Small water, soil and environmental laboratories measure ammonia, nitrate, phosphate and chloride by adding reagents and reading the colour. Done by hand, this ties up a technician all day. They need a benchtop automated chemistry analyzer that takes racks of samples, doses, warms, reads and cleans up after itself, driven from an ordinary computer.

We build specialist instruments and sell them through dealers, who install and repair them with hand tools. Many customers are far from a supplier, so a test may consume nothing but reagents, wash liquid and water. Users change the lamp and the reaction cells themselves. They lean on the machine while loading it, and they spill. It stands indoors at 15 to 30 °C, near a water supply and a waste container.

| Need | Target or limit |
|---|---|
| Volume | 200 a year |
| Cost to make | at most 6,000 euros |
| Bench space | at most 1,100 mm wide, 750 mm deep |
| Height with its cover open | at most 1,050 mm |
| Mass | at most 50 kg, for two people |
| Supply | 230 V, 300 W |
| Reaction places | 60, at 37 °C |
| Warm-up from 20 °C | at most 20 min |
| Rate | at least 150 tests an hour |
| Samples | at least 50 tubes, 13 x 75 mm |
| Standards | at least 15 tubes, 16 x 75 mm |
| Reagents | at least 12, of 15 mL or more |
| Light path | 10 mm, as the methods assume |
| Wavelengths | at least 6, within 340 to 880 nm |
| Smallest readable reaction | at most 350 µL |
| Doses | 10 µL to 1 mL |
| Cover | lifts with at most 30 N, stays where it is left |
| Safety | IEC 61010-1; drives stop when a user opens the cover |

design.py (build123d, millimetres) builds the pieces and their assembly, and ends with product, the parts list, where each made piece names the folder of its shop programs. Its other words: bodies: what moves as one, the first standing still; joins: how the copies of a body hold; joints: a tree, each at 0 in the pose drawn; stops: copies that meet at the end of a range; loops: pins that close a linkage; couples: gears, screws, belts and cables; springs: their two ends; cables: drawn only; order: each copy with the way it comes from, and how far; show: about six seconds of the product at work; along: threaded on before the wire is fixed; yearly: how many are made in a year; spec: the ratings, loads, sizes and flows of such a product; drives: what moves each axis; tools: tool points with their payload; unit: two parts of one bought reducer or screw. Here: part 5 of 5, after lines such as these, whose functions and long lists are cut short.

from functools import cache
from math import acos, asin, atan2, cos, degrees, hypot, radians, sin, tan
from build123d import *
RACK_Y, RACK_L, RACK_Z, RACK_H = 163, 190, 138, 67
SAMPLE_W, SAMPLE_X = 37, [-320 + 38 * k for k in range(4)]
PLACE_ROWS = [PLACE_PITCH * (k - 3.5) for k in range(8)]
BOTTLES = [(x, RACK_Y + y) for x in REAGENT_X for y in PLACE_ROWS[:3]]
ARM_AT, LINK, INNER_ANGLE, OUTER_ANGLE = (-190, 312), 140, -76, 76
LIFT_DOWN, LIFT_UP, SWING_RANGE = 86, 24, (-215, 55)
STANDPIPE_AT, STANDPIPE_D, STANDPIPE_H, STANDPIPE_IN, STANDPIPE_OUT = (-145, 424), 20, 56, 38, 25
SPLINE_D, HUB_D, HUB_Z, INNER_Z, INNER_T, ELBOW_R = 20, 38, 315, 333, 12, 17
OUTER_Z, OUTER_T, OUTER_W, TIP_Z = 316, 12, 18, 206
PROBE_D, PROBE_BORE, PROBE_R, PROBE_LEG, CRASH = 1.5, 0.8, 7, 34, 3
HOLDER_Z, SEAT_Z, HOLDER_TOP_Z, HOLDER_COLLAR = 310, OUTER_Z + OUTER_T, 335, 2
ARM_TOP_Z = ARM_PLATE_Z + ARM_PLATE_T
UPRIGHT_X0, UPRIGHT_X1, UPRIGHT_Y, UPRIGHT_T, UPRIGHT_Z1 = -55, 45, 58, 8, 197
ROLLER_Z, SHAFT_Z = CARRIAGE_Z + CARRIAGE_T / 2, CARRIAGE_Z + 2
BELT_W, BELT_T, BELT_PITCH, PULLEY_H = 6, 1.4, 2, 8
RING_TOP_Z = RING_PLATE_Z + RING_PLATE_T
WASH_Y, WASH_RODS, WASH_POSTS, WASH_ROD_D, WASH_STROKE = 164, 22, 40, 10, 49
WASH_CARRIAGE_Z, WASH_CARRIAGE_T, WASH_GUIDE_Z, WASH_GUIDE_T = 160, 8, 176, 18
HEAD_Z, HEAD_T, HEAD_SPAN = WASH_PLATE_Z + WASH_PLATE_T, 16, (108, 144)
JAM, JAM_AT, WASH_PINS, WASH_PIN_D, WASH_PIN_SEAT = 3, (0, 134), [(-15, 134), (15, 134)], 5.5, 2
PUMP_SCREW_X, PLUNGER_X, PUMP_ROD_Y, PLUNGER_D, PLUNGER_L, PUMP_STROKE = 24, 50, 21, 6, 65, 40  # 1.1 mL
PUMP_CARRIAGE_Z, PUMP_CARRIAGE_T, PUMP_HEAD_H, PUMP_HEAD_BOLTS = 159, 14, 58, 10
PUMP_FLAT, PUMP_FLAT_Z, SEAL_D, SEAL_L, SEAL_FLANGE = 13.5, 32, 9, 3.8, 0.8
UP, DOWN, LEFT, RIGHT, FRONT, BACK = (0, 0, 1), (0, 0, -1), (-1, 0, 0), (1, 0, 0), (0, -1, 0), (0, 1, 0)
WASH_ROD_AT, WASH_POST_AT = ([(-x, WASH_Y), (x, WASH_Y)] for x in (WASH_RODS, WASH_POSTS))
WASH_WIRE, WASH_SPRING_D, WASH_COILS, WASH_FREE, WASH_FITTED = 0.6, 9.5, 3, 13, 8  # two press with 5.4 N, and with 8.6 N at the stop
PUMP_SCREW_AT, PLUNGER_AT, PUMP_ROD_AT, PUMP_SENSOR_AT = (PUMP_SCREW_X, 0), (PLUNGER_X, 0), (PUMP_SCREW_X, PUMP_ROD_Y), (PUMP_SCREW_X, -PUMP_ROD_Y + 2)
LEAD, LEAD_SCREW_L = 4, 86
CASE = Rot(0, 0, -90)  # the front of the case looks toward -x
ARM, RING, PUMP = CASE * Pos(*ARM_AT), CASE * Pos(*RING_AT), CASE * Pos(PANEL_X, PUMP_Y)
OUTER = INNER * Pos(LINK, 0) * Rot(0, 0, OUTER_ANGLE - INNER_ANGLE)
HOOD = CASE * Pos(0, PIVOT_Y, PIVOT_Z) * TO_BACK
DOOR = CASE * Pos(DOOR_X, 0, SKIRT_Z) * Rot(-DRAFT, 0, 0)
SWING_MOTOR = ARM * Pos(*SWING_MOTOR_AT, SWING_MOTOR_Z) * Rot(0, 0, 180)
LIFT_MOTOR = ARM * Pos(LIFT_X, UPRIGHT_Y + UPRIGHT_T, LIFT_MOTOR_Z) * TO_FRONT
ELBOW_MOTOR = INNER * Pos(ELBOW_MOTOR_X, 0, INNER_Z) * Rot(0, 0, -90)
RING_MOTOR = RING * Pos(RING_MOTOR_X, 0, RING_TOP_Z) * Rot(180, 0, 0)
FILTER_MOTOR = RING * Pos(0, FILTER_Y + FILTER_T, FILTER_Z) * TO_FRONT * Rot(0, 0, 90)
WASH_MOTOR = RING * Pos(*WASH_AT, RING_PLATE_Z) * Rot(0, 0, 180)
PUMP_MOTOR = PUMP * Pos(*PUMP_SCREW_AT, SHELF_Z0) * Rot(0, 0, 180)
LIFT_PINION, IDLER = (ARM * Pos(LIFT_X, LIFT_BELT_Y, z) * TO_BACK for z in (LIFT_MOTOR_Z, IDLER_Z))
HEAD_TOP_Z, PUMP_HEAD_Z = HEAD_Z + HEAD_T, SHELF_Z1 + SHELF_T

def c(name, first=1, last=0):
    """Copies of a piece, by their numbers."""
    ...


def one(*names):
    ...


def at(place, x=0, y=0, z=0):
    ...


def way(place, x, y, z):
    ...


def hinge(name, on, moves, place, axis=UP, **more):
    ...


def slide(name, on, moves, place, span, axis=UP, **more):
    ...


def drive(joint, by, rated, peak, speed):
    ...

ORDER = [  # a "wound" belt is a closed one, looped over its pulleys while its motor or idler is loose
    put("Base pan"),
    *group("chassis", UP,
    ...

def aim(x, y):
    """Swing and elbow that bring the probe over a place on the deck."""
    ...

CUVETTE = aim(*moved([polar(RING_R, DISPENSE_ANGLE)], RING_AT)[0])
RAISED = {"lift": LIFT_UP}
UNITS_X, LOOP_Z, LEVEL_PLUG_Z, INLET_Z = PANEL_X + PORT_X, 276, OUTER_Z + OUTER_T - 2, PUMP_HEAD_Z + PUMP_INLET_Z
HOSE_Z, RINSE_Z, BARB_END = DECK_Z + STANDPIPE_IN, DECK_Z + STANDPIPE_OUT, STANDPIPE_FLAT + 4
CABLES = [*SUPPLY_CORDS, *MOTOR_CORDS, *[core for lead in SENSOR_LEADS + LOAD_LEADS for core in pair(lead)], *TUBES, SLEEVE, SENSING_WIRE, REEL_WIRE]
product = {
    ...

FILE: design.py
    "joints": [
        hinge("swing", "frame", "swing sleeve", ARM * Pos(0, 0, ARM_TOP_Z), range=list(SWING_RANGE), after=RAISED),
        slide("lift", "swing sleeve", "inner arm", ARM * Pos(0, 0, ARM_TOP_Z), [-LIFT_DOWN, LIFT_UP]),
        hinge("elbow", "inner arm", "outer arm", OUTER * Pos(0, 0, INNER_Z + 7), range=[-2 * (OUTER_ANGLE - INNER_ANGLE), 0], after=RAISED),
        slide("crash", "outer arm", "probe", OUTER * Pos(LINK, 0, SEAT_Z), [0, CRASH]),
        hinge("carriage bearing", "inner arm", "lift carriage", ARM * Pos(0, 0, SHAFT_Z + 4)),
        hinge("ring", "frame", "ring", RING * Pos(0, 0, RING_TOP_Z + 24)),
        hinge("filter wheel", "frame", "filter wheel", FILTER_MOTOR, BACK),
        slide("wash", "frame", "wash head", RING * Pos(*WASH_ROD_AT[0], WASH_GUIDE_Z + 9), [-WASH_STROKE, 0]),
        slide("jam", "wash head", "needles", RING * Pos(*WASH_PINS[0], HEAD_Z + HEAD_T / 2), [0, JAM]),
        slide("dose", "frame", "plunger", PUMP * Pos(*PUMP_ROD_AT, PUMP_CARRIAGE_Z + 7), [-PUMP_STROKE, 0]),
        hinge("swing motor", "frame", "swing rotor", SWING_MOTOR),
        hinge("lift motor", "frame", "lift rotor", LIFT_MOTOR, BACK),
        hinge("idler", "frame", "idler", IDLER * Pos(0, 0, PULLEY_H / 2), BACK),
        hinge("elbow motor", "inner arm", "elbow rotor", ELBOW_MOTOR),
        hinge("ring motor", "frame", "ring rotor", RING_MOTOR),
        hinge("wash motor", "frame", "wash screw", WASH_MOTOR),
        hinge("dose motor", "frame", "pump screw", PUMP_MOTOR),
        # The shut hood weighs 12 N m about its pivots; their springs take 10, and their friction of 10 holds the rest. The springs are inside the bought pivots
        hinge("hood", "frame", "hood", HOOD, RIGHT, range=[0, 90], holds_by=one("Pivot case", "Pivot shaft")),
        slide("door", "frame", "door", DOOR, [0, 30], FRONT, loose=True),  # its ledge carries it, four magnets hold it on its steel frame, and it pulls right off
    ],
    "stops": [
        {"joint": "hood", "at": 0, "between": one("Hood shell", "Hood stop")}, {"joint": "hood", "at": 90, "between": one("Hood seal", "Body shell")},
        {"joint": "crash", "at": 0, "between": one("Probe holder", "Outer arm")}, {"joint": "crash", "at": CRASH, "between": one("Probe holder", "Probe cap")},
        {"joint": "jam", "at": 0, "between": one("Wash head", "Wash plate")}, {"joint": "jam", "at": JAM, "between": one("Wash head", "Wash pin")},
        *[{"joint": "swing", "at": end, "between": ["Swing disc-1", pin]} for end, pin in zip(SWING_RANGE, c("Stop pin", 1, 2))],
    ],
    "loops": [{"between": ["frame", "lift carriage"], "type": "slot", "at": at(ARM, 0, UPRIGHT_Y + 2, ROLLER_Z), "axis": way(CASE, *BACK), "along": UP}],
    "couples": [
        {"follows": "swing motor", "drive": "swing", "between": one("Motor pulley", "Swing pulley"), "belt": "Swing belt-1"},
        {"follows": "lift motor", "drive": "lift", "ratio": -360 / (20 * BELT_PITCH), "between": ["Motor pulley-2", "Belt jaw-1"], "belt": "Lift belt-1"},  # the jaw is no wheel: it is clamped to one run
        {"follows": "idler", "drive": "lift motor", "between": ["Idler-1", "Motor pulley-2"], "belt": "Lift belt-1"},
        {"follows": "elbow motor", "drive": "elbow", "between": one("Elbow motor pulley", "Elbow pulley"), "belt": "Elbow belt-1"},
        {"follows": "ring motor", "drive": "ring", "between": one("Ring motor pulley", "Ring pulley"), "belt": "Ring belt-1"},
        {"follows": "wash motor", "drive": "wash", "ratio": -360 / LEAD, "between": one("Lead screw", "Lead nut"), "unit": True},
        {"follows": "dose motor", "drive": "dose", "ratio": -360 / LEAD, "between": ["Lead screw-2", "Lead nut-2"], "unit": True},
    ],
    "springs": [
        {"copy": "Probe spring-1", "from": ["probe", at(OUTER, LINK, 0, SEAT_Z + HOLDER_COLLAR)], "to": ["outer arm", at(OUTER, LINK, 0, HOLDER_TOP_Z + CRASH)]},
        *[{"copy": spring, "from": ["needles", at(RING, *pin, HEAD_TOP_Z)], "to": ["wash head", at(RING, *pin, HEAD_TOP_Z + WASH_FITTED)]} for spring, pin in zip(c("Wash spring", 1, 2), WASH_PINS)],
    ],
    "drives": [
        drive("swing", one("Swing motor", "Swing rotor"), 1.2, 1.5, 180),
        drive("lift", one("Lift motor", "Lift rotor"), 40, 60, 200),
        drive("elbow", one("Elbow motor", "Elbow rotor"), 0.16, 0.21, 240),
        drive("ring", one("Ring motor", "Ring rotor"), 2.5, 5, 180),
        drive("filter wheel", one("Filter motor", "Filter rotor"), 0.07, 0.09, 200),
        drive("wash", one("Screw motor", "Lead screw"), 30, 150, 50),
        drive("dose", ["Screw motor-2", "Lead screw-2"], 100, 150, 30),
    ],
    "tools": [{"on": "Probe-1", "at": at(OUTER, LINK, 0, TIP_Z), "payload_kg": 0.02}],
    "cables": CABLES,
    "order": ORDER,
    "show": [  # one test: 0.45 mL of reagent and 0.22 of sample go into a cuvette, which is read while others are washed
        {"move": RAISED, "seconds": 0.3},
        {"move": aim(*BOTTLES[4]), "seconds": 0.7},
        {"move": {"lift": -20}, "seconds": 0.4},
        {"move": {"dose": -16}, "seconds": 0.6},
        {"move": RAISED, "seconds": 0.4},
        {"move": aim(SAMPLE_X[0] - 9, RACK_Y + PLACE_ROWS[1]) | {"wash": -28}, "seconds": 0.7},
        {"move": {"lift": -38, "wash": -WASH_STROKE}, "seconds": 0.5},
        {"move": {"dose": -24}, "seconds": 0.3},
        {"move": {"lift": LIFT_UP, "wash": -28}, "seconds": 0.5},
        {"move": CUVETTE | {"wash": 0}, "seconds": 0.8},
        {"move": {"lift": -38}, "seconds": 0.4},
        {"move": {"dose": 0}, "seconds": 0.8},
        {"move": RAISED, "seconds": 0.4},
        {"move": {"swing": 0, "elbow": 0, "ring": 180, "filter wheel": 200}, "seconds": 1},
        {"move": {"lift": -60}, "seconds": 0.4},
        {"move": {"lift": 0}, "seconds": 0.3},
    ],
    "spec": {"grams": 47000, "volts": 230, "watts": 300, "hot": {"Heater-1": 40, "Preheater-1": 45},
             "flows": [{"of": "water", "bar": 1, "bore": 1.5, "in": at(PUMP, PLUNGER_X, PUMP_FLAT + 5, INLET_Z), "out": at(PUMP, *PLUNGER_AT, PUMP_HEAD_Z + PUMP_HEAD_H + 6)},
                       {"of": "water", "bar": 1, "bore": 1.5, "in": at(CASE, STANDPIPE_AT[0], STANDPIPE_AT[1] + BARB_END, HOSE_Z), "out": at(CASE, STANDPIPE_AT[0], STANDPIPE_AT[1] - BARB_END, RINSE_Z)}]},
}
